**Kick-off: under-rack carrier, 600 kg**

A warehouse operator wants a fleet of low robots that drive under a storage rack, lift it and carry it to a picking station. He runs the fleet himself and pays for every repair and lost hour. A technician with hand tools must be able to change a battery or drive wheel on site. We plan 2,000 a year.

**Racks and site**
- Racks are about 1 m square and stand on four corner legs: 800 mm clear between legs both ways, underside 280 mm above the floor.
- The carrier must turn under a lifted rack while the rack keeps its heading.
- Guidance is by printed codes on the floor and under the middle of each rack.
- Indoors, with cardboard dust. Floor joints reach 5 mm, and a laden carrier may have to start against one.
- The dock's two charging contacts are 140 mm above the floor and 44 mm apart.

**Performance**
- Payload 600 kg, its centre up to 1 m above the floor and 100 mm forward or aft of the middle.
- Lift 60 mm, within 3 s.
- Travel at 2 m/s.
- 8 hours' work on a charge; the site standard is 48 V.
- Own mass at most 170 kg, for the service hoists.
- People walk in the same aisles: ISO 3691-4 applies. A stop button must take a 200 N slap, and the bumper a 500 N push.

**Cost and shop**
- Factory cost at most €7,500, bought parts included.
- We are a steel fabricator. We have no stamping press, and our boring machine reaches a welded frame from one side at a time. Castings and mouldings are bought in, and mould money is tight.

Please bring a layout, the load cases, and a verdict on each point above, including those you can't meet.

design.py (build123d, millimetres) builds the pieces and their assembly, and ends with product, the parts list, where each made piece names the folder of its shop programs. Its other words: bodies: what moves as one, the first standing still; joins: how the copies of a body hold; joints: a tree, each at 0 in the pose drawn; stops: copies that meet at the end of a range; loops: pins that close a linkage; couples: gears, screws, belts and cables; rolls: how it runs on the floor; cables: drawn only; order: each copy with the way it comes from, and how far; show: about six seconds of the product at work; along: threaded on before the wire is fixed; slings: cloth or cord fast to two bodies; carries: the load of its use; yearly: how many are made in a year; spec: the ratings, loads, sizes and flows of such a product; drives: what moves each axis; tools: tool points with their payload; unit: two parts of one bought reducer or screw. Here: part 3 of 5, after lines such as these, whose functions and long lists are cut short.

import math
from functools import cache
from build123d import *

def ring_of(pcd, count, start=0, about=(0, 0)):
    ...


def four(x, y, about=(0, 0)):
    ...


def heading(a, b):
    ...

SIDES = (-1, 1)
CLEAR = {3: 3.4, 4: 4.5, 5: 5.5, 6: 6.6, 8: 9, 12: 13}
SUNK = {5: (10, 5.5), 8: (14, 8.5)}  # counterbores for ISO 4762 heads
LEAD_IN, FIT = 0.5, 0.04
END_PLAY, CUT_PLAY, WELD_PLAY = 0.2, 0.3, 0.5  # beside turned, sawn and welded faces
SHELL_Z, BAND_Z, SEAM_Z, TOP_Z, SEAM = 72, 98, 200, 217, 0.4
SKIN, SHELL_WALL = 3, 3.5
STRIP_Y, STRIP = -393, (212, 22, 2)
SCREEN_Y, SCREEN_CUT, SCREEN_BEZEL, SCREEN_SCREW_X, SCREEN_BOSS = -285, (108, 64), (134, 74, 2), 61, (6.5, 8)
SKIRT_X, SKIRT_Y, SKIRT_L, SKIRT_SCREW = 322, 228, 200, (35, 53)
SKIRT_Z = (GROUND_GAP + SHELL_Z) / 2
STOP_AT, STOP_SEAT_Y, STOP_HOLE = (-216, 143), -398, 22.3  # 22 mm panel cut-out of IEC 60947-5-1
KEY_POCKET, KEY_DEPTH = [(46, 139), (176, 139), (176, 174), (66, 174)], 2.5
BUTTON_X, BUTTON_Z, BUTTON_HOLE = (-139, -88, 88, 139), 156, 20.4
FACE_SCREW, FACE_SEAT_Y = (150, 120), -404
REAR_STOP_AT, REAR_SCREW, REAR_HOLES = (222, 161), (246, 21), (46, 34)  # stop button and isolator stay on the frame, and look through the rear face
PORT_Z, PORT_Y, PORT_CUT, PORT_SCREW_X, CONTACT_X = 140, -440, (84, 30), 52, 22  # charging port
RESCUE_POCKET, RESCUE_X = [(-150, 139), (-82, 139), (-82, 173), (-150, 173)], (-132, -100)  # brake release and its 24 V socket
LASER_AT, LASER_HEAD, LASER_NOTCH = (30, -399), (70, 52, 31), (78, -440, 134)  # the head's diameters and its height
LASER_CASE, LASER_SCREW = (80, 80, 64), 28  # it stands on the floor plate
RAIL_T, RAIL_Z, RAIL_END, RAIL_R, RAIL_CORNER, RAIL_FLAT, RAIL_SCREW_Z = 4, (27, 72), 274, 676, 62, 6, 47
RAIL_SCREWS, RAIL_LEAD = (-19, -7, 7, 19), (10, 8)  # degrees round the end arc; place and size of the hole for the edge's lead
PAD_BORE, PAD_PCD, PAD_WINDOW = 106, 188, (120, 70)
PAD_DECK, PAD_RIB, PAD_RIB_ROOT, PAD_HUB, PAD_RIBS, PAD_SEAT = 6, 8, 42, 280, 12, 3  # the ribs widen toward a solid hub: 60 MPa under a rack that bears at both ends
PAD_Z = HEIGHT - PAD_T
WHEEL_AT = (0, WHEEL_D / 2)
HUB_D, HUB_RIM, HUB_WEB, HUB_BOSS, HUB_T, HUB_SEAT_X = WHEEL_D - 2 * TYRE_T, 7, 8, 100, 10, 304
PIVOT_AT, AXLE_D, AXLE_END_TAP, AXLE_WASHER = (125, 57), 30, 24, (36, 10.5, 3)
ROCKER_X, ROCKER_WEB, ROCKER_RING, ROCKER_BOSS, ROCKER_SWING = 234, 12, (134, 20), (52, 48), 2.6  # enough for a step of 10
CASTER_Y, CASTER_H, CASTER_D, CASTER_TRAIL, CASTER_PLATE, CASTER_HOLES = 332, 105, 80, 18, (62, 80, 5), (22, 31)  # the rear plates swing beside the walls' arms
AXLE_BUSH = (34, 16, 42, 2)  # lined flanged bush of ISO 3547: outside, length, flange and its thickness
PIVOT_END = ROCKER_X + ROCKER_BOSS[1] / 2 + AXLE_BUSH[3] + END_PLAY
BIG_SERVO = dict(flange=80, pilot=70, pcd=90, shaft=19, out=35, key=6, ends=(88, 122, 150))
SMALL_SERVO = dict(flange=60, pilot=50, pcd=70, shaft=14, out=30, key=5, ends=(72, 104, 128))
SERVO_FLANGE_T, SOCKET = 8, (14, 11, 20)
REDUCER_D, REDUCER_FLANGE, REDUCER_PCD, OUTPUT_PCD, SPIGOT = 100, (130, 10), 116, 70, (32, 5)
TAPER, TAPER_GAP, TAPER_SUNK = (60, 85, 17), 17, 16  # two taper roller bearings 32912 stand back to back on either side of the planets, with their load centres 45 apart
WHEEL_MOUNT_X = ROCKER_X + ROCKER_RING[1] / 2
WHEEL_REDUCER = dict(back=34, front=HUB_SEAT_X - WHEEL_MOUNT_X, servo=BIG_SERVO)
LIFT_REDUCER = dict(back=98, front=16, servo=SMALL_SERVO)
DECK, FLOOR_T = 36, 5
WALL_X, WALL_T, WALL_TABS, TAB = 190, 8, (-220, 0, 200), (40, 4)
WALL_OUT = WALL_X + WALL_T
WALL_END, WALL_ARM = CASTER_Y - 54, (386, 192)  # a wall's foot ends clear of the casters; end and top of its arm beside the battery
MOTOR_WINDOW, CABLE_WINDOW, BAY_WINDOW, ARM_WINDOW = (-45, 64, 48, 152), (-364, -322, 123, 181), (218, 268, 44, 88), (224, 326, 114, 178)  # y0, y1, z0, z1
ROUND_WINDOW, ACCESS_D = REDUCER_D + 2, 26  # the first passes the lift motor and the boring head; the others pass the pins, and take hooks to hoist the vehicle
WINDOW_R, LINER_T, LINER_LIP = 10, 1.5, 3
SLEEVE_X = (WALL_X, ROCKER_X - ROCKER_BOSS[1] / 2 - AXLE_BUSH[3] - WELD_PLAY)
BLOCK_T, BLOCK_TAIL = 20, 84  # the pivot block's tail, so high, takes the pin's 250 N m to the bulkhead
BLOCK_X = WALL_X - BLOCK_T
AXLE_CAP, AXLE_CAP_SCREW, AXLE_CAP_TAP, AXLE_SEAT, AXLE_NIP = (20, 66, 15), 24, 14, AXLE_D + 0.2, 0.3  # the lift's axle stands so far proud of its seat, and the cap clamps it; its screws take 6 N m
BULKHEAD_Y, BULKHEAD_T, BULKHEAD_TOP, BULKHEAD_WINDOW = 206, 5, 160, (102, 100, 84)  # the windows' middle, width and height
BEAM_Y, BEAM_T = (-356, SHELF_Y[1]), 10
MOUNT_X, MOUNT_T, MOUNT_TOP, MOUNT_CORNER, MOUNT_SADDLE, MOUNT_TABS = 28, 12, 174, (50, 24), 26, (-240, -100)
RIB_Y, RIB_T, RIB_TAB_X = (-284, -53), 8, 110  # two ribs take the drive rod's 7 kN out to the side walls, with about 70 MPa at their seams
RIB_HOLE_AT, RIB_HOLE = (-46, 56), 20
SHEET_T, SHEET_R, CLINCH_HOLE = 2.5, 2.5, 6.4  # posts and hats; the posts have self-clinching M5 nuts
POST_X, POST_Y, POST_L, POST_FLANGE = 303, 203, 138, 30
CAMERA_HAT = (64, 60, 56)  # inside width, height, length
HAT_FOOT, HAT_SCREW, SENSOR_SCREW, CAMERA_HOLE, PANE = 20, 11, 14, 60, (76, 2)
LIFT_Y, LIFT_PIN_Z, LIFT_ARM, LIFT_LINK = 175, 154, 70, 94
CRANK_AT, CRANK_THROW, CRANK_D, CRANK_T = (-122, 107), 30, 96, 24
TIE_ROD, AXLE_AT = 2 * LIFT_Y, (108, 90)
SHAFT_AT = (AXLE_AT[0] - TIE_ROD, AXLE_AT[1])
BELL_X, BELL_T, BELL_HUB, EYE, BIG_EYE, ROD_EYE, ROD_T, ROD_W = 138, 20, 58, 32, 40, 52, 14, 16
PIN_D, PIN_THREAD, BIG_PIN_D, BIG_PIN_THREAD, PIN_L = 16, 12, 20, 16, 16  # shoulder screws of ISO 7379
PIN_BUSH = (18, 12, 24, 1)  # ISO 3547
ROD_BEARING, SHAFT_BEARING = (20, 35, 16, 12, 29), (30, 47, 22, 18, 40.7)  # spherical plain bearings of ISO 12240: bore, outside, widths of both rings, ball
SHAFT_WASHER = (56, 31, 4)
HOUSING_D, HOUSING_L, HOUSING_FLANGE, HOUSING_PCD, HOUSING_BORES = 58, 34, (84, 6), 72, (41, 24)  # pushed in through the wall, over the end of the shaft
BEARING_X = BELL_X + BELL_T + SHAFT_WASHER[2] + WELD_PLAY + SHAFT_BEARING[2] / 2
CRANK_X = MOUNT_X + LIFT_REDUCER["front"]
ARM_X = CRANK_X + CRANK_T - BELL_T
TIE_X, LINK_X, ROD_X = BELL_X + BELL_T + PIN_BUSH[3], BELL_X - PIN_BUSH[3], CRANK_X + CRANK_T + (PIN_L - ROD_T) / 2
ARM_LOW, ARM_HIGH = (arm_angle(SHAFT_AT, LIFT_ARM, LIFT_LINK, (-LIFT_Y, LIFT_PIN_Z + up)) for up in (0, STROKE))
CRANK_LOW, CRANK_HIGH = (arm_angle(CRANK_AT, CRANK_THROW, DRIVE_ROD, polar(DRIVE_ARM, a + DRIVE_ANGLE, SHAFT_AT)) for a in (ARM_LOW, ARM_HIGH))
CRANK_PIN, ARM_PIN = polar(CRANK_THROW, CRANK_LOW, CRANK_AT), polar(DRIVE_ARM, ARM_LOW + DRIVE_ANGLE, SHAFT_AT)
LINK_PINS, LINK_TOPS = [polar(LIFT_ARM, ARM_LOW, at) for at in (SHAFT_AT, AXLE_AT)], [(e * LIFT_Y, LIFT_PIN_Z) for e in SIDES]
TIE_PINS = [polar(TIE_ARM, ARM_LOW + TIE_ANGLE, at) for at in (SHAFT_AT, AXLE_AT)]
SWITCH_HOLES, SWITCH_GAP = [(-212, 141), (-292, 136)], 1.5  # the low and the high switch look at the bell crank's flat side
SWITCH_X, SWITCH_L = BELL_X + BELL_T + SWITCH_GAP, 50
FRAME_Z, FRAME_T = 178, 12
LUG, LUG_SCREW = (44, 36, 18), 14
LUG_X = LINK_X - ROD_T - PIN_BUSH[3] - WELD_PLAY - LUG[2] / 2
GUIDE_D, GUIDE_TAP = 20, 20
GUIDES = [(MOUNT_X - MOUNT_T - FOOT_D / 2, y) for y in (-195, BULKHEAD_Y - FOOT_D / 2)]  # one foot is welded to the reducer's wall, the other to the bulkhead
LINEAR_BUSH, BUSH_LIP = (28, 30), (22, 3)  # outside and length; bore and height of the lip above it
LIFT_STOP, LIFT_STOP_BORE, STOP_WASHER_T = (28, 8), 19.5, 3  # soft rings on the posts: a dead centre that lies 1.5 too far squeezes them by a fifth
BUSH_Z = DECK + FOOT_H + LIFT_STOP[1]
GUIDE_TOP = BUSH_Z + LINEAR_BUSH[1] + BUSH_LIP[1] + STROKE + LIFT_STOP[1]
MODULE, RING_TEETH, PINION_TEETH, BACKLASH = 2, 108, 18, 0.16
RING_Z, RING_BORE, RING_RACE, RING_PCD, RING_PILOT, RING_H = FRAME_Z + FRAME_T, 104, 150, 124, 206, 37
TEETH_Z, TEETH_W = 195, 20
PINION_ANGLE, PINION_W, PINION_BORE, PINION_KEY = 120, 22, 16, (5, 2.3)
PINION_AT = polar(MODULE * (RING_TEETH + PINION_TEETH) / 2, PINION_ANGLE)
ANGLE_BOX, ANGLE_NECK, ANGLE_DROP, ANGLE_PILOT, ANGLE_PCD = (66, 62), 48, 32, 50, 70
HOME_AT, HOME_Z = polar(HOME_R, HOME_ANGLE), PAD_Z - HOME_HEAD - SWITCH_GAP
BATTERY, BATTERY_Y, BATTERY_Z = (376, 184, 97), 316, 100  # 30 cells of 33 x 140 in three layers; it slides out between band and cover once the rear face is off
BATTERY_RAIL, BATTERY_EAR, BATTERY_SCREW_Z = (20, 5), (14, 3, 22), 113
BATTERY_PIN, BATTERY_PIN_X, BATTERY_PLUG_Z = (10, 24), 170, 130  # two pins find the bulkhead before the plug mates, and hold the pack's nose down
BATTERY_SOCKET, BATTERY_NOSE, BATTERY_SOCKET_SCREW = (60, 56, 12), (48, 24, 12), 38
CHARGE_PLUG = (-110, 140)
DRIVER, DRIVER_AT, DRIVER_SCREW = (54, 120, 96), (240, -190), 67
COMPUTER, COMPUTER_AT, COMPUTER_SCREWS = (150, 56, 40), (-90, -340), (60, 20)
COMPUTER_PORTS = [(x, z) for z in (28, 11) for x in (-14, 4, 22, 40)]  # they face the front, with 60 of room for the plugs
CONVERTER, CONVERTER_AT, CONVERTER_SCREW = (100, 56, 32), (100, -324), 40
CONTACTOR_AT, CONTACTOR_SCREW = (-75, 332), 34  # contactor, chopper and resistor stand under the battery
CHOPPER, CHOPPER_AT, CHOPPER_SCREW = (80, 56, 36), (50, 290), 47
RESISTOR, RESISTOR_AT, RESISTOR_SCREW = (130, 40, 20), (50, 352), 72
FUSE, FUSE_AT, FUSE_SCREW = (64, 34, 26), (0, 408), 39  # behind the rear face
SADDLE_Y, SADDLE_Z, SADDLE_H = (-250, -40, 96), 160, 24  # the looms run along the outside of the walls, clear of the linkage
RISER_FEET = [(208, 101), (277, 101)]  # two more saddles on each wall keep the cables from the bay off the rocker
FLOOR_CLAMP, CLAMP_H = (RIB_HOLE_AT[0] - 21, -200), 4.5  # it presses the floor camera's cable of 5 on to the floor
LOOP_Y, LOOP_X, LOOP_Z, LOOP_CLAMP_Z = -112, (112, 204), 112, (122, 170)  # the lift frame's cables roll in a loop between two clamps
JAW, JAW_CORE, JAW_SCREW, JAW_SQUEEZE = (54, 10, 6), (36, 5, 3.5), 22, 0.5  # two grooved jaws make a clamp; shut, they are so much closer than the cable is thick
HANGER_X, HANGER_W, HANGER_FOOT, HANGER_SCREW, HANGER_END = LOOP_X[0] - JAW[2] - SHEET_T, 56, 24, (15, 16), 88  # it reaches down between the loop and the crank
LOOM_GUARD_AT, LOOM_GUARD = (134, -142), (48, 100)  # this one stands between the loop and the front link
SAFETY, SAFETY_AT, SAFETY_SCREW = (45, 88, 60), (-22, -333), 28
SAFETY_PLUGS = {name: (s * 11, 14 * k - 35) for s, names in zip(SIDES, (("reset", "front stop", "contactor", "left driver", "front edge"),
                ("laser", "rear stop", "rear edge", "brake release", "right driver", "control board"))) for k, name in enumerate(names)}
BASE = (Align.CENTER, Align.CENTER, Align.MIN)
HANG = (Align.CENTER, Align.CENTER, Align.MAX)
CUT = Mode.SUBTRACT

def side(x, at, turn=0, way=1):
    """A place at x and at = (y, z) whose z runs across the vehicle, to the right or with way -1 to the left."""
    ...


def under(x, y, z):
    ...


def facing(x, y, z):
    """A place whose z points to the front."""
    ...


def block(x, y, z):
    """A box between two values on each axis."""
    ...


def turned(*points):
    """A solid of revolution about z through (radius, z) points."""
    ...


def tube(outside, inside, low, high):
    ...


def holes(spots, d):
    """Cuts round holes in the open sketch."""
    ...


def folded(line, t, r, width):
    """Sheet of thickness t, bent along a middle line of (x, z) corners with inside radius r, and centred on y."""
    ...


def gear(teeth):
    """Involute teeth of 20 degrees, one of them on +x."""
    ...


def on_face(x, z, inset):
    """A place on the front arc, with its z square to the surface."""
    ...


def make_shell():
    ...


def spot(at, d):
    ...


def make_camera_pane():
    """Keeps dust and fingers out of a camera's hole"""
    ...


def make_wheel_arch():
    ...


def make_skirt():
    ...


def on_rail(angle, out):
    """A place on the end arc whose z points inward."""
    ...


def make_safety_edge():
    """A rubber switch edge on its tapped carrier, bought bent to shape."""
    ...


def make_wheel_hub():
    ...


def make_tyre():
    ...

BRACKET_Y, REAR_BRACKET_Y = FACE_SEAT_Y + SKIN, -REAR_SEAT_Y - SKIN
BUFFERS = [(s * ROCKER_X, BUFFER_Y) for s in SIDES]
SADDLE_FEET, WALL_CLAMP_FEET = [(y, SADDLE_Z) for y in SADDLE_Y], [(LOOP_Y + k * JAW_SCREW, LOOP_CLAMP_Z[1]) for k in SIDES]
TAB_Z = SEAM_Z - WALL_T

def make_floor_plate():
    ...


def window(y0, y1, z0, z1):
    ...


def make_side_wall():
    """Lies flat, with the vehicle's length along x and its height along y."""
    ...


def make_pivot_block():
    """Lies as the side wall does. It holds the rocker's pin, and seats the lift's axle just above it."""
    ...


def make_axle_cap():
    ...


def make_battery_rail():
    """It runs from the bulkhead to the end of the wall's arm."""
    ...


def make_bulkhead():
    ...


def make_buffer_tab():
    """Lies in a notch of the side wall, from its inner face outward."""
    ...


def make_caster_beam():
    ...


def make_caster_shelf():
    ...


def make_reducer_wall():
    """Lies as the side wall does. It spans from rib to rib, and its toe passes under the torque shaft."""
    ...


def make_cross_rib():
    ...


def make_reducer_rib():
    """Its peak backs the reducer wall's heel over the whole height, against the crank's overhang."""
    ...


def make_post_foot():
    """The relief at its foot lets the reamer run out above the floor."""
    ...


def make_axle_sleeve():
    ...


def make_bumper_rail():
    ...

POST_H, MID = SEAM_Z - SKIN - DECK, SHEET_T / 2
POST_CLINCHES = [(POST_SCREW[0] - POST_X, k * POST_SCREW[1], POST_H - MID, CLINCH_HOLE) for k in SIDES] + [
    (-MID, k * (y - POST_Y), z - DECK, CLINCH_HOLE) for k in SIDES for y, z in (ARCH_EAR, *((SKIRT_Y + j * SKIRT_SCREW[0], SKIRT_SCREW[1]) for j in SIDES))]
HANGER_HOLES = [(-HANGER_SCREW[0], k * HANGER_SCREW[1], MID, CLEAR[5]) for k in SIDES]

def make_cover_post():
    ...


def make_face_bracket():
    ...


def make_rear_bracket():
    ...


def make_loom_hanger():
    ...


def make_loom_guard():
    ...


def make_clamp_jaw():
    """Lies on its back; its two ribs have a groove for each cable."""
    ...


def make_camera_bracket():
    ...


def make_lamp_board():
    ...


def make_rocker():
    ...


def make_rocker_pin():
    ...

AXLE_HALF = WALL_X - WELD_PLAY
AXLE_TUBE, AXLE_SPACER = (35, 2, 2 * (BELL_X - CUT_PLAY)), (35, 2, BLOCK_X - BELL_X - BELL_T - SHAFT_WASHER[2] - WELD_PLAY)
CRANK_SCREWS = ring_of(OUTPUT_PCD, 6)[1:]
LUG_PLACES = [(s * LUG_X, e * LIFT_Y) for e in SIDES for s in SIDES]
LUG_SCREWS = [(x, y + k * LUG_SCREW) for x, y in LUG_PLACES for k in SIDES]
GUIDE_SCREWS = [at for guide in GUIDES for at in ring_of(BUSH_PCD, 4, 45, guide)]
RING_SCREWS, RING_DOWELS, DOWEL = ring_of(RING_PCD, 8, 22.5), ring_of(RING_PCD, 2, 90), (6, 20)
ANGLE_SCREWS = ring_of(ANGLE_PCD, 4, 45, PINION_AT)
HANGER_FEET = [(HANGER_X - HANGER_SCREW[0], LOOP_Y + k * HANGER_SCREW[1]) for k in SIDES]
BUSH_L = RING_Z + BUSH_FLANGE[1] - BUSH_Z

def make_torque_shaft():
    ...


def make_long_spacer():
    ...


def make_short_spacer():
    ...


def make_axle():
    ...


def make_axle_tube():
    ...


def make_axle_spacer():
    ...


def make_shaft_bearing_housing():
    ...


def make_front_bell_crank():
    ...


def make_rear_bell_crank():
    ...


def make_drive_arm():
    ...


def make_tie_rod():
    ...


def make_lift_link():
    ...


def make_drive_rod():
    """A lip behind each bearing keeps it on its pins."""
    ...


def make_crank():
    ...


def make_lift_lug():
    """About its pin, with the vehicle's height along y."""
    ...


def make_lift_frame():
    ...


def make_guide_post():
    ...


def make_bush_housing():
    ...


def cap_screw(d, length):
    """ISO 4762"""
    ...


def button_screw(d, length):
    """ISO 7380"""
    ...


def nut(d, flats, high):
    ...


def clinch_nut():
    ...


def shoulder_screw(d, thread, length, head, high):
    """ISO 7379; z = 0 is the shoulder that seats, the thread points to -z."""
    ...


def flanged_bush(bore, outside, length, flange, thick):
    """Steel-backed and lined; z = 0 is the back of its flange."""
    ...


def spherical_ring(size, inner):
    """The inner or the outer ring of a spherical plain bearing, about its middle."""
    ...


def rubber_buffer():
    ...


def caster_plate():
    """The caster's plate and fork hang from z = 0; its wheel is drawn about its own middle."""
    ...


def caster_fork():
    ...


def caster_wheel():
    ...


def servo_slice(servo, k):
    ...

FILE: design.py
def servo_stator(servo):
    core, end = 0.28 * servo["flange"], -servo["ends"][0]
    with BuildPart() as part:
        add(servo_slice(servo, 0))
        with BuildSketch():
            RectangleRounded(servo["flange"], servo["flange"], 4)
            holes(ring_of(servo["pcd"], 4, 45), CLEAR[5])
        extrude(amount=-SERVO_FLANGE_T)
        Cylinder((servo["pilot"] - FIT) / 2, 3, align=BASE)
        r = servo["shaft"] / 2 + FIT
        add(turned((0, 3), (r, 3), (r, -13.8), (core + 0.5, -13.8), (core + 0.5, end + 11.8), (5 + FIT, end + 11.8), (5 + FIT, end), (0, end)), mode=CUT)
    return part.part


def keyed_shaft(servo, grow=0):
    with BuildPart() as part:
        with BuildSketch(Plane.XY.offset(6)):
            Circle(servo["shaft"] / 2 + grow)
            Rectangle(servo["shaft"] / 2 + 0.4 * servo["key"] + grow, servo["key"] + 2 * grow, align=(Align.MIN, Align.CENTER))
        extrude(amount=servo["out"] - 6 + 50 * grow)
    return part.part


def servo_rotor(servo):
    core, r, end = 0.28 * servo["flange"], servo["shaft"] / 2, -servo["ends"][0]
    with BuildPart() as part:
        add(turned((0, 6), (r, 6), (r, -14), (core, -14), (core, end + 12), (5, end + 12), (5, 7 - servo["ends"][2]), (0, 7 - servo["ends"][2])))
        add(keyed_shaft(servo))
    return part.part


def bearing_faces(size):
    """The four faces of a reducer's two bearings, from the back."""
    top, wide = size["front"] - TAPER_SUNK, TAPER[2]
    return top - 2 * wide - TAPER_GAP, top - wide - TAPER_GAP, top - wide, top


def reducer_housing(size):
    """z = 0 is the back of its flange."""
    back, front, servo, r, cup = -size["back"], size["front"], size["servo"], (REDUCER_D - FIT) / 2, TAPER[1] / 2
    a, b, c, _ = bearing_faces(size)
    with BuildPart() as part:
        add(turned((0, back), (r - 1, back), (r, back + 1), (r, 0), (REDUCER_FLANGE[0] / 2, 0), (REDUCER_FLANGE[0] / 2, REDUCER_FLANGE[1]), (r, REDUCER_FLANGE[1]), (r, front - 5), (0, front - 5)))
        add(turned((0, back), (servo["pilot"] / 2, back), (servo["pilot"] / 2, back + 4), (16 + FIT, back + 4), (16 + FIT, back + 18), (cup, back + 18),
                   (cup, b), (39, b), (39, c), (cup, c), (cup, front - 12), (47, front - 12), (47, front), (0, front)), mode=CUT)
        with PolarLocations(REDUCER_PCD / 2, 6):
            Hole(CLEAR[6] / 2)
        with Locations(*[under(x, y, back) for x, y in ring_of(servo["pcd"], 4, 45)]):
            Hole(2.5, 12)
    return part.part


def reducer_sun(size):
    """The input: a keyed hub, and the sun gears."""
    back, servo, top = -size["back"], size["servo"], bearing_faces(size)[2] - END_PLAY / 2
    with BuildPart() as part:
        add(turned((0, back + 6), (16, back + 6), (16, back + 40), (7, back + 40), (7, top), (0, top)))
        add(Pos(0, 0, back) * keyed_shaft(servo, 0.01), mode=CUT)
    return part.part


def reducer_carrier(size):
    """The planet carrier with its output flange; the planets are not drawn."""
    front, r, cone, (a, b, c, d) = size["front"], (SPIGOT[0] - FIT) / 2, TAPER[0] / 2, bearing_faces(size)
    with BuildPart() as part:
        add(turned((17, a - 5), (36, a - 5), (36, a), (cone, a), (cone, b + 1), (36, b + 1), (36, c - 1), (cone, c - 1), (cone, d), (36, d), (36, d + 1), (42, d + 1), (42, front),
                   (r, front), (r, front + SPIGOT[1] - LEAD_IN), (r - LEAD_IN, front + SPIGOT[1]), (0, front + SPIGOT[1]), (0, c), (7.5, c), (7.5, b), (17, b)))
        with Locations(*[(x, y, front) for x, y in ring_of(OUTPUT_PCD, 6)]):
            Hole(4, 13)
    return part.part


def races(inner):
    """Cone or cup of an output bearing, with the rollers' large ends at the top; the rollers are drawn as part of the cone."""
    bore, outside, wide = TAPER
    r, play = (bore / 2, FIT) if inner else (outside / 2, 0)
    return turned((r, 0), (37.5 - play, 0), (41 - play, wide), (r, wide))


def lip_seal():
    return turned((42, 0), (44, 0), (45, 4), (45, 0), (47, 0), (47, 6), (43.5, 6))


def angle_housing():
    """The right-angle reducer hangs from z = 0, with its motor face toward +x."""
    servo = SMALL_SERVO
    with BuildPart() as part:
        with BuildSketch():
            RectangleRounded(ANGLE_BOX[0], ANGLE_BOX[0], 5)
        extrude(amount=-ANGLE_BOX[1])
        Cylinder((ANGLE_PILOT - FIT) / 2, 4, align=BASE)
        add(turned((0, 4), (10 + FIT, 4), (10 + FIT, -11.9), (24, -11.9), (24, -52), (0, -52)), mode=CUT)
        with Locations(*ring_of(ANGLE_PCD, 4, 45)):
            Hole(2.5, 9)
        with BuildSketch(Plane.YZ.offset(ANGLE_BOX[0] / 2 - 5)):
            with Locations((0, -ANGLE_DROP)):
                RectangleRounded(servo["flange"], servo["flange"], 4)
        extrude(amount=ANGLE_NECK - ANGLE_BOX[0] / 2 + 5)
        with Locations(ANGLE_INPUT):
            Hole(servo["pilot"] / 2, 4)
            Hole(12 + FIT, 30)
            with PolarLocations(servo["pcd"] / 2, 4, 45):
                Hole(2.5, 12)
    return part.part


def angle_input():
    with BuildPart() as part:
        add(turned((0, 6), (12, 6), (12, 34), (9, 38.2), (0, 38.2)))
        add(keyed_shaft(SMALL_SERVO, 0.01), mode=CUT)
    return part.part


def angle_output():
    """Crown wheel and output shaft with its key."""
    low, top, r = TEETH_Z - 1 - FRAME_Z, TEETH_Z - 1.5 - FRAME_Z + PINION_W, (PINION_BORE - FIT / 2) / 2
    with BuildPart() as part:
        add(turned((0, -51.9), (9.5, -51.9), (9.5, -19), (23, -19), (23, -12), (10, -12), (10, low), (r, low), (r, top - LEAD_IN), (r - LEAD_IN, top), (0, top)))
        add(block((r - 3, r + PINION_KEY[1] - 0.3), (-PINION_KEY[0] / 2, PINION_KEY[0] / 2), (low + 2, top - 2)))
        with Locations((0, 0, top)):
            Hole(2.5, 13)
    return part.part


ANGLE_INPUT = side(ANGLE_NECK, (0, -ANGLE_DROP))
RING_TOP = PAD_Z + PAD_SEAT - RING_Z


def ring_inner():
    """The slewing ring's fixed ring, with its balls."""
    with BuildPart() as part:
        add(tube(RING_RACE, RING_BORE, 0, RING_H))
        with Locations((0, 0, 20)):
            with PolarLocations(RING_RACE / 2 + 0.25, 30):
                Sphere(5)
        with Locations(*[(x, y, RING_H) for x, y in RING_SCREWS]):
            CounterBoreHole(CLEAR[8] / 2, SUNK[8][0] / 2, SUNK[8][1])
        with Locations(*[under(x, y, 0) for x, y in RING_DOWELS]):
            Hole(DOWEL[0] / 2 + FIT / 2, 10)
    return part.part


def ring_outer():
    with BuildPart() as part:
        with BuildSketch(Plane.XY.offset(TEETH_Z - RING_Z)):
            add(gear(RING_TEETH))
        extrude(amount=TEETH_W)
        with Locations((0, 0, TEETH_Z - RING_Z)):
            Cylinder((RING_PILOT - END_PLAY) / 2, RING_TOP - TEETH_Z + RING_Z, align=BASE)
        Hole(RING_RACE / 2 + 0.5)
        with Locations((0, 0, 20)):
            Torus(RING_RACE / 2 + 0.25, 5.05, mode=CUT)
        with Locations(*[(x, y, RING_TOP) for x, y in ring_of(PAD_PCD, 8)]):
            Hole(4, 16)
    return part.part


def footed_box(size, feet, d, along, radius=3, inset=4):
    """A case on a base plate with screw holes."""
    with BuildPart() as part:
        with BuildSketch():
            RectangleRounded(*size[:2], radius)
        extrude(amount=size[2])
        with BuildSketch():
            reach = [2 * max(abs(at[k]) for at in feet) + 14 if k == along else size[k] - 2 * inset for k in (0, 1)]
            RectangleRounded(*reach, 3)
            holes(feet, CLEAR[d])
        extrude(amount=3)
    return part.part


def with_sockets(shape, sockets):
    """Adds (place, diameter, height) sockets."""
    with BuildPart() as part:
        add(shape)
        for place, d, high in sockets:
            with Locations(place):
                Cylinder(d / 2, high, align=BASE)
    return part.part


def battery():
    """Its nose has the plug and two guide pins; its tail has a handle and the charge port."""
    (wide, long, high), (d, length), plug_z = BATTERY, BATTERY_PIN, BATTERY_PLUG_Z - BATTERY_Z
    with BuildPart() as part:
        Box(*BATTERY, align=BASE)
        chamfer(part.faces().sort_by(Axis.Y)[0].edges(), 3)
        with Locations(facing(0, -long / 2, plug_z)):
            Box(BATTERY_NOSE[0] + 0.4, BATTERY_NOSE[1] + 0.4, BULKHEAD_Y + BULKHEAD_T + BATTERY_SOCKET[2] + BATTERY_NOSE[2] - BATTERY_Y + long / 2, align=HANG, mode=CUT)
            with Locations(*[(s * BATTERY_PIN_X, 0) for s in SIDES]):
                add(turned((0, 0), (d / 2, 0), (d / 2, length - 5), (2, length), (0, length)))
        with Locations((0, long / 2, high / 2)):
            Box(110, 24, 60, align=(Align.CENTER, Align.MAX, Align.CENTER), mode=CUT)
            Box(110, 6, 14, align=(Align.CENTER, Align.MAX, Align.CENTER))
        with BuildSketch(Plane.XZ.offset(BATTERY_Y - WALL_ARM[0])):
            with Locations(*[(s * (wide + BATTERY_EAR[0]) / 2, BATTERY_SCREW_Z - BATTERY_Z) for s in SIDES]):
                Rectangle(*BATTERY_EAR[::2])
            holes([(s * (WALL_X + WALL_T / 2), BATTERY_SCREW_Z - BATTERY_Z) for s in SIDES], CLEAR[5])
        extrude(amount=-BATTERY_EAR[1])
        with Locations((CHARGE_PLUG[0], long / 2, CHARGE_PLUG[1] - BATTERY_Z)):
            Box(30, 12, 30, align=(Align.CENTER, Align.MIN, Align.CENTER))
    return part.part


def battery_socket():
    with BuildPart() as part:
        add(footed_box(BATTERY_SOCKET, [(k * BATTERY_SOCKET_SCREW, 0) for k in SIDES], 5, 0))
        with Locations((0, 0, BATTERY_SOCKET[2])):
            Box(*BATTERY_NOSE, align=BASE)
        chamfer(part.faces().sort_by(Axis.Z)[-1].edges(), 2)
    return part.part


def brake_chopper():
    case = footed_box(CHOPPER, [(k * CHOPPER_SCREW, 0) for k in SIDES], 5, 0)
    return with_sockets(case, [(side(s * CHOPPER[0] / 2, (k * 12, 24), way=s), 12, 3) for s in SIDES for k in SIDES])


def brake_resistor():
    with BuildPart() as part:
        add(footed_box(RESISTOR, [(k * RESISTOR_SCREW, 0) for k in SIDES], 5, 0))
        with Locations((0, 0, RESISTOR[2])):
            with GridLocations(0, 6, 1, 5):
                Box(RESISTOR[0], 3, 2, align=HANG, mode=CUT)
    return with_sockets(part.part, [(side(RESISTOR[0] / 2, (k * 12, 12)), 8, 3) for k in SIDES])


def servo_driver():
    with BuildPart() as part:
        add(footed_box(DRIVER, [(0, k * DRIVER_SCREW) for k in SIDES], 5, 1))
        with Locations(*[(s * DRIVER[0] / 2, 0, DRIVER[2] / 2 + 4) for s in SIDES]):
            with GridLocations(0, 10, 1, 10):
                Box(8, 5, DRIVER[2] - 16, mode=CUT)
        with Locations((0, 0, DRIVER[2])):
            with GridLocations(24, 36, 2, 3):
                Box(14, 26, 6, align=BASE)
    return part.part


def computer():
    with BuildPart() as part:
        with BuildSketch():
            RectangleRounded(*COMPUTER[:2], 4)
        extrude(amount=COMPUTER[2])
        with Locations((0, 0, COMPUTER[2])):
            with GridLocations(10, 0, 14, 1):
                Box(6, COMPUTER[1], 7, align=HANG, mode=CUT)
        with Locations(*[(x, -COMPUTER[1] / 2, z) for x, z in COMPUTER_PORTS]):
            Box(14, 8, 12)
        with Locations(*[under(x, y, 0) for x, y in four(*COMPUTER_SCREWS)]):
            Hole(2, 8)
    return part.part


def converter():
    with BuildPart() as part:
        with BuildSketch():
            RectangleRounded(*CONVERTER[:2], 3)
        extrude(amount=CONVERTER[2])
        with Locations(*[under(k * CONVERTER_SCREW, 0, 0) for k in SIDES]):
            Hole(2, 8)
    return with_sockets(part.part, [(facing(x, -CONVERTER[1] / 2, 13), 12, 4) for x in (-12, 2, 16)])


def contactor():
    case = footed_box((50, 50, 56), [(k * CONTACTOR_SCREW, 0) for k in SIDES], 5, 0, 15)
    return with_sockets(case, [*[(Rot(0, 0, a) * facing(0, -25, 36), 14, 3) for a in (0, 180)], (facing(0, -25, 16), 10, 3)])


def main_fuse():
    case = footed_box(FUSE, [(k * FUSE_SCREW, 0) for k in SIDES], 5, 0)
    return with_sockets(case, [(side(s * FUSE[0] / 2, (y, 17), way=s), 12, 3) for s, y in ((-1, -9), (-1, 9), (1, -9))])


def safety_controller():
    with BuildPart() as part:
        add(footed_box(SAFETY, [(k * SAFETY_SCREW, 0) for k in SIDES], 5, 0, inset=24))
        with Locations(*[(x, y, SAFETY[2]) for x, y in SAFETY_PLUGS.values()]):
            Box(14, 11, 6, align=BASE)
    return part.part


def code_camera():
    """Stands on z = 0 and looks along z through its ring lamp."""
    with BuildPart() as part:
        with BuildSketch():
            RectangleRounded(50, 50, 5)
        extrude(amount=28)
        add(turned((0, 28), (27, 28), (27, 44), (16, 44), (13, 36), (9, 36), (9, 46), (0, 46)))
        with Locations(*[under(k * SENSOR_SCREW, 0, 0) for k in SIDES]):
            Hole(2, 8)
    return with_sockets(part.part, [(facing(0, -25, 14), 12, 5)])


def laser_scanner():
    (wide, _, high), (foot, cap, head) = LASER_CASE, LASER_HEAD
    with BuildPart() as part:
        with BuildSketch():
            RectangleRounded(*LASER_CASE[:2], 8)
        extrude(amount=high)
        with Locations((0, 0, high)):
            add(turned((0, 0), (foot / 2, 0), (foot / 2, 6), (cap / 2 - 1, head - 4), (cap / 2, head - 4), (cap / 2, head), (0, head)))
        with Locations(*[under(x, y, 0) for x, y in four(LASER_SCREW, LASER_SCREW)]):
            Hole(2, 8)
    return with_sockets(part.part, [(side(s * wide / 2, (-11, 46), way=s), 12, 5) for s in SIDES])


def screen():
    with BuildPart() as part:
        with BuildSketch():
            RectangleRounded(*SCREEN_BEZEL[:2], 5)
            holes([(s * SCREEN_SCREW_X, 0) for s in SIDES], 3.2)
        extrude(amount=SCREEN_BEZEL[2])
        with BuildSketch():
            RectangleRounded(SCREEN_CUT[0] - 1, SCREEN_CUT[1] - 1, 3)
        extrude(amount=-18)
        with Locations((0, 0, SCREEN_BEZEL[2])):
            Box(95, 54, 0.6, align=HANG, mode=CUT)
    return with_sockets(part.part, [(under(0, 0, -18), 10, 4)])


def stop_head():
    """Panel fittings have the panel's front at z = 0."""
    return turned((0, -16), (11, -16), (11, 1), (14, 1), (14, 11), (10, 12), (10, 16), (16, 17), (16, 24), (13, 28), (0, 30))


def stop_collar():
    return turned((11.15, 0), (22, 0), (22, 9), (19.5, 9), (18, 1), (11.15, 1))


def stop_block():
    return turned((11, -SKIN), (15, -SKIN), (15, -40), (0, -40), (0, -17), (11, -17))


def push_button():
    return turned((0, -28), (7, -28), (7, -16), (9.5, -16), (9.5, 0), (11.5, 0), (11, 1.8), (8, 1.8), (8, 1), (7.4, 1), (7.4, 2), (0, 2))


def panel_barrel(mouth):
    """The key switch and the socket share a barrel; mouth is what opens in its front."""
    with BuildPart() as part:
        add(turned((0, -24), (7, -24), (7, -16), (9.5, -16), (9.5, 0), (11.5, 0), (11, 3), (0, 3)))
        with BuildSketch(Plane.XY.offset(3)):
            RectangleRounded(*mouth)
        extrude(amount=-12, mode=CUT)
    return part.part


def isolator():
    with BuildPart() as part:
        add(turned((0, -38), (19, -38), (19, -SKIN), (11, -SKIN), (11, 10), (0, 10)))
        Box(5, 19, 26, align=BASE)
    return part.part

def charge_block():
    with BuildPart() as part:
        with BuildSketch(Plane.XY.offset(-SKIN)):
            RectangleRounded(2 * PORT_SCREW_X + 14, PORT_CUT[1] + 12, 4)
        extrude(amount=-20)
        with BuildSketch(Plane.XY.offset(-SKIN)):
            RectangleRounded(PORT_CUT[0] - 1, PORT_CUT[1] - 1, 3)
        extrude(amount=SKIN + 4)
        with Locations(*[(s * PORT_SCREW_X, 0, -SKIN) for s in SIDES]):
            Hole(2.5, 9)
        with Locations(*[(s * CONTACT_X, 0) for s in SIDES]):
            Hole(4)
    return part.part


def charge_contact():
    """A plate on a stud, which is its terminal behind the block."""
    with BuildPart() as part:
        with BuildSketch(Plane.XY.offset(4)):
            RectangleRounded(28, 20, 3)
        extrude(amount=3)
        Cylinder(4, 2 * SKIN + 22, align=HANG)
        Cylinder(4, 4, align=BASE)
    return part.part


def speaker():
    return turned((19, 0), (22.5, 0), (22.5, -3), (13, -10), (13, -18), (0, -18), (0, -6), (7, -6))


def inductive_switch():
    """M12 x 1; its sensing face is at z = 0."""
    return turned((0, 0), (6, 0), (6, -45), (4, -45), (4, -SWITCH_L), (0, -SWITCH_L))


def earthing_strap():
    """Its tail lies on the floor."""
    tail = FLOOR_T - DECK + 0.75
    with BuildPart() as part:
        add(folded([(-10, -0.75), (12, -0.75), (36, tail), (56, tail)], 1.5, 4, 20))
        Cylinder(CLEAR[5] / 2, 4, mode=CUT)
    return part.part


def loom_saddle(high):
    with BuildPart() as part:
        add(folded([(-6.5, 0.75), (7.5, 0.75), (7.5, high + 0.75), (34, high + 0.75)], 1.5, 1, 12))
        Cylinder(CLEAR[5] / 2, 4, mode=CUT)
    return part.part


def edge_liner(opening, t):
    """Edge trim round an opening in a plate of thickness t, in the plate's own coordinates."""
    with BuildPart() as part:
        for grow, z, high, mode in ((LINER_LIP, -LINER_T, LINER_T, Mode.ADD), (0, 0, t, Mode.ADD), (LINER_LIP, t, LINER_T, Mode.ADD), (-LINER_T, -LINER_T, t + 2 * LINER_T, CUT)):
            with BuildSketch(Plane.XY.offset(z)):
                add(opening)
                if grow:
                    offset(amount=grow)
            extrude(amount=high, mode=mode)
    return part.part


def edge_trim():
    """The same along the rear edge of a wheel motor's window, where the cables swing with the rocker"""
    _, edge, low, high = MOTOR_WINDOW
    run = (low + WINDOW_R, high - WINDOW_R)
    with BuildPart() as part:
        add(block((edge - LINER_T, edge + LINER_LIP), run, (-LINER_T, WALL_T + LINER_T)))
        add(block((edge, edge + LINER_LIP), run, (0, WALL_T)), mode=CUT)
    return part.part


def lead_grommet():
    return turned((1.6, 0.3 - RAIL_T), (RAIL_LEAD[1] / 2, 0.3 - RAIL_T), (RAIL_LEAD[1] / 2, 0.05), (6, 0.05), (6, 2), (1.6, 2))


# ---------------------------------------------------------------- places
ENDS = [Location(), Rot(0, 0, 180)]  # front, rear
REAR = ENDS[1]
UNDERSIDE = DECK - FLOOR_T
WHEEL_MOUNTS = [side(s * WHEEL_MOUNT_X, WHEEL_AT, 0, s) for s in SIDES]
WHEEL_MOTORS = [at * Pos(0, 0, -WHEEL_REDUCER["back"]) for at in WHEEL_MOUNTS]
WHEELS = [side(s * HUB_SEAT_X, WHEEL_AT, way=s) for s in SIDES]
LIFT_MOUNT, LIFT_OUTPUT = side(MOUNT_X, CRANK_AT), side(MOUNT_X, CRANK_AT, CRANK_LOW)
LIFT_MOTOR = LIFT_MOUNT * Pos(0, 0, -LIFT_REDUCER["back"])
CRANK = side(CRANK_X, CRANK_AT, CRANK_LOW)
TURN_MOUNT = Pos(*PINION_AT, FRAME_Z)
TURN_OUTPUT = TURN_MOUNT * Rot(0, 0, PINION_ANGLE + 180 / PINION_TEETH)
TURN_MOTOR = side(PINION_AT[0] + ANGLE_NECK, (PINION_AT[1], FRAME_Z - ANGLE_DROP), 180, -1)
CASTERS = [Pos(s * ROCKER_X, e * CASTER_Y, CASTER_H) for e in SIDES for s in SIDES]
CASTER_AXLES = [(s * ROCKER_X, e * CASTER_Y + CASTER_TRAIL, CASTER_D / 2) for e in SIDES for s in SIDES]
PIVOT_ENDS = [side(s * x, PIVOT_AT, way=k * s) for s in SIDES for k, x in zip(SIDES, (BLOCK_X, PIVOT_END))]
HOUSINGS = [side(s * WALL_OUT, SHAFT_AT, way=-s) for s in SIDES]
BEARINGS = [side(s * BEARING_X, SHAFT_AT) for s in SIDES]
AXLE_CAPS = [Pos(s * (BLOCK_X + BLOCK_T / 2), AXLE_AT[0], AXLE_AT[1] + AXLE_D / 2) for s in SIDES]
BELL_FACES = [-BELL_X - BELL_T, BELL_X]
TIE_EYES = [side(s * (BELL_X + BELL_T), at, way=s) for s in SIDES for at in TIE_PINS]
LINK_EYES, LINK_SEATS = ([place for low, top in zip(LINK_PINS, LINK_TOPS) for s in SIDES for place in (side(s * BELL_X, low, way=-s), side(s * (LUG_X + LUG[2] / 2 + play), top, way=s))]
                         for play in (WELD_PLAY, 0))
ROD_EYES = [side(CRANK_X + CRANK_T, at) for at in (CRANK_PIN, ARM_PIN)]
WALLS = [side(x, (0, 0)) for x in (-WALL_X - WALL_T, WALL_X)]
RIBS = [facing(0, y + RIB_T, DECK) for y in RIB_Y]
SADDLES = [side(s * WALL_OUT, at, turn, s) for s in SIDES for at, turn in zip(SADDLE_FEET + RISER_FEET, (90, 90, 90, 0, 180))]
HANGER = under(HANGER_X, LOOP_Y, FRAME_Z)
LOOM_GUARD_PLACE = Pos(*LOOM_GUARD_AT, DECK) * Rot(0, 0, -90)
CLAMPS = [side(WALL_OUT, (LOOP_Y, LOOP_CLAMP_Z[1])), side(HANGER_X + SHEET_T, (LOOP_Y, LOOP_CLAMP_Z[0])), under(LOOP_X[0], 0, FRAME_Z)]
BATTERY_PLUG = REAR * facing(0, -BULKHEAD_Y - BULKHEAD_T, BATTERY_PLUG_Z)
CAMERA_MOUNTS = [Pos(0, 0, DECK), under(0, 0, FRAME_Z) * Rot(0, 0, 180)]
SENSOR_TOP = CAMERA_HAT[1] - SHEET_T
LIFT_SWITCHES = [side(SWITCH_X, at, way=-1) for at in SWITCH_HOLES]
HOME_SWITCH = Pos(*HOME_AT, HOME_Z)
STOPS = [facing(STOP_AT[0], STOP_SEAT_Y, STOP_AT[1]), REAR * facing(-REAR_STOP_AT[0], -REAR_BRACKET_Y, REAR_STOP_AT[1])]
BUTTONS = [on_face(x, BUTTON_Z, KEY_DEPTH) for x in BUTTON_X]
ISOLATOR = REAR * facing(REAR_STOP_AT[0], -REAR_BRACKET_Y, REAR_STOP_AT[1])
PORT = REAR * facing(0, PORT_Y, PORT_Z)
RESCUE = [REAR * on_face(x, BUTTON_Z, KEY_DEPTH) for x in RESCUE_X]
ANTENNAS = [(s * 60, STRIP_Y, TOP_Z - STRIP[2] - SKIN) for s in SIDES]
SKIRTS = [side(s * POST_X, (e * SKIRT_Y, SKIRT_Z), 90 - 90 * s, s) for s in SIDES for e in SIDES]
POSTS = [Pos(s * POST_X, e * POST_Y, DECK) * Rot(0, 0, 90 - 90 * s) for e in SIDES for s in SIDES]
POST_NUTS = [side(-SHEET_T, (y, z), way=-1) if x == -MID else under(x, y, z - MID) for x, y, z, _ in POST_CLINCHES]
FACE_BRACKETS = [Pos(s * FACE_SCREW[0], BRACKET_Y, DECK) * Rot(0, 0, -90) for s in SIDES]
REAR_BRACKETS = [side(s * WALL_OUT, (REAR_BRACKET_Y, REAR_STOP_AT[1]), way=s) for s in SIDES]
ARCHES = [end * side(POST_X, (0, 0)) for end in reversed(ENDS)]


def circle_of(place, pcd, count, z, start=0):
    return [place * Pos(x, y, z) for x, y in ring_of(pcd, count, start)]


def bearing_places(place, size):
    _, b, c, _ = bearing_faces(size)
    return [place * under(0, 0, b), place * Pos(0, 0, c)]


def motor_screws(place, servo):
    return [place * under(x, y, -SERVO_FLANGE_T) for x, y in ring_of(servo["pcd"], 4, 45)]


if __name__ == "__main__":
    shell, edge, arch, skirt, post, rail = make_shell(), make_safety_edge(), make_wheel_arch(), make_skirt(), make_cover_post(), make_bumper_rail()
    wall, sleeve, rocker, hub, tyre = make_side_wall(), make_axle_sleeve(), make_rocker(), make_wheel_hub(), make_tyre()
    front_bell, rear_bell, tie, link, lug = make_front_bell_crank(), make_rear_bell_crank(), make_tie_rod(), make_lift_link(), make_lift_lug()
    guide, foot, bush_housing, face_bracket, hat, lamp = make_guide_post(), make_post_foot(), make_bush_housing(), make_face_bracket(), make_camera_bracket(), make_lamp_board()
    big = [servo_stator(BIG_SERVO), servo_rotor(BIG_SERVO), servo_slice(BIG_SERVO, 1), servo_slice(BIG_SERVO, 2)]
    small = [servo_stator(SMALL_SERVO), servo_rotor(SMALL_SERVO), servo_slice(SMALL_SERVO, 1), servo_slice(SMALL_SERVO, 2)]
    housing, sun, carrier = reducer_housing(WHEEL_REDUCER), reducer_sun(WHEEL_REDUCER), reducer_carrier(WHEEL_REDUCER)
    outer_race, inner_race, seal = races(False), races(True), lip_seal()
    plate, fork, roller, driver, camera = caster_plate(), caster_fork(), caster_wheel(), servo_driver(), code_camera()
    axle_bush, pin_bush = flanged_bush(AXLE_D, *AXLE_BUSH), flanged_bush(PIN_D, *PIN_BUSH)
    pane, tab, rocker_pin, bearing_housing = make_camera_pane(), make_buffer_tab(), make_rocker_pin(), make_shaft_bearing_housing()
    pin, big_pin = shoulder_screw(PIN_D, PIN_THREAD, 18, 24, 11), shoulder_screw(BIG_PIN_D, BIG_PIN_THREAD, 22, 30, 14)
    sheet_screw, clinch, switch = button_screw(5, 8), clinch_nut(), inductive_switch()
    pivot_block, axle_cap, axle_spacer, shelf = make_pivot_block(), make_axle_cap(), make_axle_spacer(), make_caster_shelf()
    battery_rail, rear_bracket, jaw = make_battery_rail(), make_rear_bracket(), make_clamp_jaw()
    assembly = Compound(children=[
        Pos(0, 0, UNDERSIDE) * make_floor_plate(),  # Floor plate-1
        *[at * wall for at in WALLS],  # Side wall
        facing(0, BULKHEAD_Y + BULKHEAD_T, DECK) * make_bulkhead(),  # Bulkhead-1
        Pos(0, 0, CASTER_H - BEAM_T) * make_caster_beam(),  # Caster beam-1
        *[Pos(0, -CASTER_Y, CASTER_H) * end * shelf for end in reversed(ENDS)],  # Caster shelf
        *[side(x, (0, 0)) * pivot_block for x in (-WALL_X, BLOCK_X)],  # Pivot block
        *[Pos(s * (WALL_X - BATTERY_RAIL[0] / 2), WALL_ARM[0], BATTERY_Z - BATTERY_RAIL[1]) * battery_rail for s in SIDES],  # Battery rail
        side(MOUNT_X - MOUNT_T, (0, 0)) * make_reducer_wall(),  # Reducer wall-1
        RIBS[0] * make_cross_rib(),  # Cross rib-1
        RIBS[1] * make_reducer_rib(),  # Reducer rib-1
        *[Pos(x, y, DECK) * foot for x, y in GUIDES],  # Post foot
        *[side(s * SLEEVE_X[0], PIVOT_AT, 90, s) * sleeve for s in SIDES],  # Axle sleeve
        *[end * Pos(WALL_X, 0, TAB_Z) * tab for end in reversed(ENDS)],  # Buffer tab
        *[end * rail for end in ENDS],  # Bumper rail
        *[end * edge for end in ENDS],  # Safety edge
        *[end * on_rail(a, -RAIL_T / 2) * button_screw(5, 12) for end in ENDS for a in RAIL_SCREWS],  # Edge screw
        *[end * on_rail(RAIL_LEAD[0], -RAIL_T / 2) * lead_grommet() for end in ENDS],  # Lead grommet
        *[at * edge_liner(window(*CABLE_WINDOW), WALL_T) for at in WALLS],  # Front window liner
        *[at * edge_liner(spot(CRANK_AT, ROUND_WINDOW), WALL_T) for at in WALLS],  # Rear window liner
        *[at * edge_liner(window(*BAY_WINDOW), WALL_T) for at in WALLS],  # Bay window liner
        *[at * edge_trim() for at in WALLS],  # Motor window liner
        *[at * edge_liner(spot((RIB_HOLE_AT[0], RIB_HOLE_AT[1] - DECK), RIB_HOLE), RIB_T) for at in RIBS],  # Rib grommet
        *[at * loom_saddle(SADDLE_H) for at in SADDLES],  # Loom saddle
        *[at * Pos(0, 0, 1.5) * sheet_screw for at in SADDLES],  # Saddle screw
        Pos(*FLOOR_CLAMP, DECK) * loom_saddle(CLAMP_H),  # Cable clamp-1
        Pos(*FLOOR_CLAMP, DECK + 1.5) * sheet_screw,  # Clamp screw-1
        *[at * half * jaw for at in CLAMPS for half in (Location(), under(0, 0, 2 * JAW[2]))],  # Clamp jaw
        *[at * Pos(k * JAW_SCREW, 0, 2 * JAW[2]) * button_screw(4, 20) for at in CLAMPS[::2] for k in SIDES],  # Jaw screw
        *[CLAMPS[1] * Pos(k * JAW_SCREW, 0, 2 * JAW[2]) * button_screw(4, 16) for k in SIDES],  # Hanger jaw screw
        LOOM_GUARD_PLACE * make_loom_guard(),  # Loom guard-1
        *[LOOM_GUARD_PLACE * Pos(x, y, SHEET_T) * sheet_screw for x, y, _, _ in HANGER_HOLES],  # Loom guard screw
        *[at * rubber_buffer() for x, y in BUFFERS for at in (Pos(x, y, DECK), under(x, 0, TAB_Z))],  # Rocker buffer
        *[under(x, y, UNDERSIDE) * button_screw(6, 10) for x, y in BUFFERS],  # Buffer screw
        *[Pos(x, 0, SEAM_Z) * button_screw(6, 16) for x, _ in BUFFERS],  # Upper buffer screw

        *[side(s * BLOCK_X, PIVOT_AT, way=s) * rocker_pin for s in SIDES],  # Rocker pin
        *[at * tube(*AXLE_WASHER[:2], 0, AXLE_WASHER[2]) for at in PIVOT_ENDS],  # Axle washer
        *[at * Pos(0, 0, AXLE_WASHER[2]) * button_screw(10, 20) for at in PIVOT_ENDS],  # Axle screw
        *[side(s * ROCKER_X, PIVOT_AT) * rocker for s in SIDES],  # Rocker
        *[side(s * ROCKER_X + k * ROCKER_BOSS[1] / 2, PIVOT_AT, way=k) * axle_bush for s in SIDES for k in SIDES],  # Rocker bush
        *[at * housing for at in WHEEL_MOUNTS],  # Wheel reducer housing
        *[at * sun for at in WHEEL_MOUNTS],  # Wheel reducer sun
        *[at * carrier for at in WHEEL_MOUNTS],  # Wheel reducer carrier
        *[place * outer_race for at in WHEEL_MOUNTS for place in bearing_places(at, WHEEL_REDUCER)],  # Wheel bearing outer rings
        *[place * inner_race for at in WHEEL_MOUNTS for place in bearing_places(at, WHEEL_REDUCER)],  # Wheel bearing inner rings
        *[at * Pos(0, 0, WHEEL_REDUCER["front"] - 12) * seal for at in WHEEL_MOUNTS],  # Wheel lip seal
        *[place * cap_screw(6, 20) for at in WHEEL_MOUNTS for place in circle_of(at, REDUCER_PCD, 6, REDUCER_FLANGE[1])],  # Wheel reducer screw
        *[at * big[0] for at in WHEEL_MOTORS],  # Wheel motor stator
        *[at * big[1] for at in WHEEL_MOTORS],  # Wheel motor rotor
        *[at * big[2] for at in WHEEL_MOTORS],  # Wheel motor brake
        *[at * big[3] for at in WHEEL_MOTORS],  # Wheel motor encoder
        *[place * cap_screw(5, 16) for at in WHEEL_MOTORS for place in motor_screws(at, BIG_SERVO)],  # Wheel motor screw
        *[at * hub for at in WHEELS],  # Wheel hub
        *[at * tyre for at in WHEELS],  # Tyre
        *[place * cap_screw(8, 20) for at in WHEELS for place in circle_of(at, OUTPUT_PCD, 6, HUB_T)],  # Wheel screw
        *[at * plate for at in CASTERS],  # Caster plate
        *[at * fork for at in CASTERS],  # Caster fork
        *[side(x, (y, z)) * roller for x, y, z in CASTER_AXLES],  # Caster wheel
        *[at * under(x, y, -CASTER_PLATE[2]) * button_screw(8, 16) for at in CASTERS for x, y in four(*CASTER_HOLES)],  # Caster screw

        LIFT_MOUNT * reducer_housing(LIFT_REDUCER),  # Lift reducer housing-1
        LIFT_MOUNT * reducer_sun(LIFT_REDUCER),  # Lift reducer sun-1
        LIFT_OUTPUT * reducer_carrier(LIFT_REDUCER),  # Lift reducer carrier-1
        *[place * outer_race for place in bearing_places(LIFT_MOUNT, LIFT_REDUCER)],  # Crank bearing outer rings
        *[place * inner_race for place in bearing_places(LIFT_MOUNT, LIFT_REDUCER)],  # Crank bearing inner rings
        LIFT_MOUNT * Pos(0, 0, LIFT_REDUCER["front"] - 12) * seal,  # Crank lip seal-1
        *[place * cap_screw(6, 20) for place in circle_of(LIFT_MOUNT, REDUCER_PCD, 6, REDUCER_FLANGE[1])],  # Lift reducer screw
        LIFT_MOTOR * small[0],  # Lift motor stator-1
        LIFT_MOTOR * small[1],  # Lift motor rotor-1
        LIFT_MOTOR * small[2],  # Lift motor brake-1
        LIFT_MOTOR * small[3],  # Lift motor encoder-1
        *[place * cap_screw(5, 16) for place in motor_screws(LIFT_MOTOR, SMALL_SERVO)],  # Lift motor screw
        CRANK * make_crank(),  # Crank-1
        *[CRANK * Pos(x, y, CRANK_T - SUNK[8][1]) * cap_screw(8, 25) for x, y in CRANK_SCREWS],  # Crank screw
        side(ROD_X, CRANK_PIN, heading(CRANK_PIN, ARM_PIN)) * make_drive_rod(),  # Drive rod-1
        *[at * Pos(0, 0, PIN_L / 2) * spherical_ring(ROD_BEARING, False) for at in ROD_EYES],  # Drive rod bush
        *[at * Pos(0, 0, PIN_L / 2) * spherical_ring(ROD_BEARING, True) for at in ROD_EYES],  # Drive rod ball
        *[at * big_pin for at in ROD_EYES],  # Drive rod pin
        side(0, SHAFT_AT, ARM_LOW) * make_torque_shaft(),  # Torque shaft-1
        side(ARM_X, SHAFT_AT, ARM_LOW) * make_drive_arm(),  # Drive arm-1
        side(-BELL_X, SHAFT_AT) * make_long_spacer(),  # Long spacer-1
        side(ARM_X + BELL_T, SHAFT_AT) * make_short_spacer(),  # Short spacer-1
        *[side(x, SHAFT_AT, ARM_LOW) * front_bell for x in BELL_FACES],  # Front bell crank
        *[side(s * (BELL_X + BELL_T), at, way=s) * tube(*SHAFT_WASHER[:2], 0, SHAFT_WASHER[2]) for at in (SHAFT_AT, AXLE_AT) for s in SIDES],  # Shaft washer
        *[at * bearing_housing for at in HOUSINGS],  # Shaft bearing housing
        *[at * spherical_ring(SHAFT_BEARING, False) for at in BEARINGS],  # Shaft bearing outer ring
        *[at * spherical_ring(SHAFT_BEARING, True) for at in BEARINGS],  # Shaft bearing ring
        *[at * under(x, y, -HOUSING_FLANGE[1]) * cap_screw(6, 14) for at in HOUSINGS for x, y in ring_of(HOUSING_PCD, 4, 45)],  # Bearing screw
        side(-AXLE_HALF, AXLE_AT) * make_axle(),  # Axle-1
        *[side(s * (BELL_X + BELL_T + SHAFT_WASHER[2]), AXLE_AT, way=s) * axle_spacer for s in SIDES],  # Axle spacer
        *[at * axle_cap for at in AXLE_CAPS],  # Axle cap
        *[at * Pos(0, k * AXLE_CAP_SCREW, AXLE_CAP[2]) * cap_screw(6, 25) for at in AXLE_CAPS for k in SIDES],  # Axle cap screw
        side(-AXLE_TUBE[2] / 2, AXLE_AT) * make_axle_tube(),  # Axle tube-1
        *[side(x, AXLE_AT, ARM_LOW) * rear_bell for x in BELL_FACES],  # Rear bell crank
        *[side(x, AXLE_AT) * tube(AXLE_BUSH[0], AXLE_D + FIT, 0, BELL_T) for x in BELL_FACES],  # Bell crank bush
        *[side(s * TIE_X, TIE_PINS[0], way=s) * tie for s in SIDES],  # Tie rod
        *[at * under(0, 0, PIN_BUSH[3]) * pin_bush for at in TIE_EYES],  # Tie rod bush
        *[at * pin for at in TIE_EYES],  # Tie rod pin
        *[side(s * LINK_X, low, heading(low, top), -s) * link for low, top in zip(LINK_PINS, LINK_TOPS) for s in SIDES],  # Lift link
        *[at * under(0, 0, PIN_BUSH[3]) * pin_bush for at in LINK_EYES],  # Link bush
        *[at * pin for at in LINK_SEATS],  # Link pin
        *[side(x - LUG[2] / 2, (y, LIFT_PIN_Z)) * lug for x, y in LUG_PLACES],  # Lift lug
        *[Pos(x, y, RING_Z) * cap_screw(8, 25) for x, y in LUG_SCREWS],  # Lug screw
        *[at * switch for at in LIFT_SWITCHES],  # Lift switch
        *[side(WALL_X + WALL_T, at) * nut(12, 18, 6) for at in SWITCH_HOLES],  # Lift switch nut
        *[Pos(x, y, DECK) * guide for x, y in GUIDES],  # Guide post
        *[under(x, y, UNDERSIDE) * button_screw(8, 20) for x, y in GUIDES],  # Guide post screw
        *[Pos(x, y, z) * tube(LIFT_STOP[0], LIFT_STOP_BORE, -LIFT_STOP[1], 0) for z in (BUSH_Z, GUIDE_TOP) for x, y in GUIDES],  # Lift stop
        *[Pos(x, y, GUIDE_TOP) * tube(LIFT_STOP[0], 8.4, 0, STOP_WASHER_T) for x, y in GUIDES],  # Lift stop washer
        *[Pos(x, y, GUIDE_TOP + STOP_WASHER_T) * button_screw(8, 20) for x, y in GUIDES],  # Lift stop screw

        Pos(0, 0, FRAME_Z) * make_lift_frame(),  # Lift frame-1
        *[Pos(x, y, BUSH_Z) * bush_housing for x, y in GUIDES],  # Bush housing
        *[Pos(x, y, BUSH_Z) * tube(LINEAR_BUSH[0], GUIDE_D + 2 * FIT, 0, LINEAR_BUSH[1]) for x, y in GUIDES],  # Linear bush
        *[Pos(x, y, BUSH_Z + BUSH_L) * button_screw(5, 16) for x, y in GUIDE_SCREWS],  # Linear bush screw
        HANGER * make_loom_hanger(),  # Loom hanger-1
        *[under(x, y, FRAME_Z - SHEET_T) * sheet_screw for x, y in HANGER_FEET],  # Hanger screw
        TURN_MOUNT * angle_housing(),  # Turn reducer housing-1
        TURN_MOTOR * angle_input(),  # Turn reducer input-1
        TURN_OUTPUT * angle_output(),  # Turn reducer output-1
        *[Pos(x, y, RING_Z - SUNK[5][1]) * cap_screw(5, 14) for x, y in ANGLE_SCREWS],  # Turn reducer screw
        TURN_MOTOR * small[0],  # Turn motor stator-1
        TURN_MOTOR * small[1],  # Turn motor rotor-1
        TURN_MOTOR * small[2],  # Turn motor brake-1
        TURN_MOTOR * small[3],  # Turn motor encoder-1
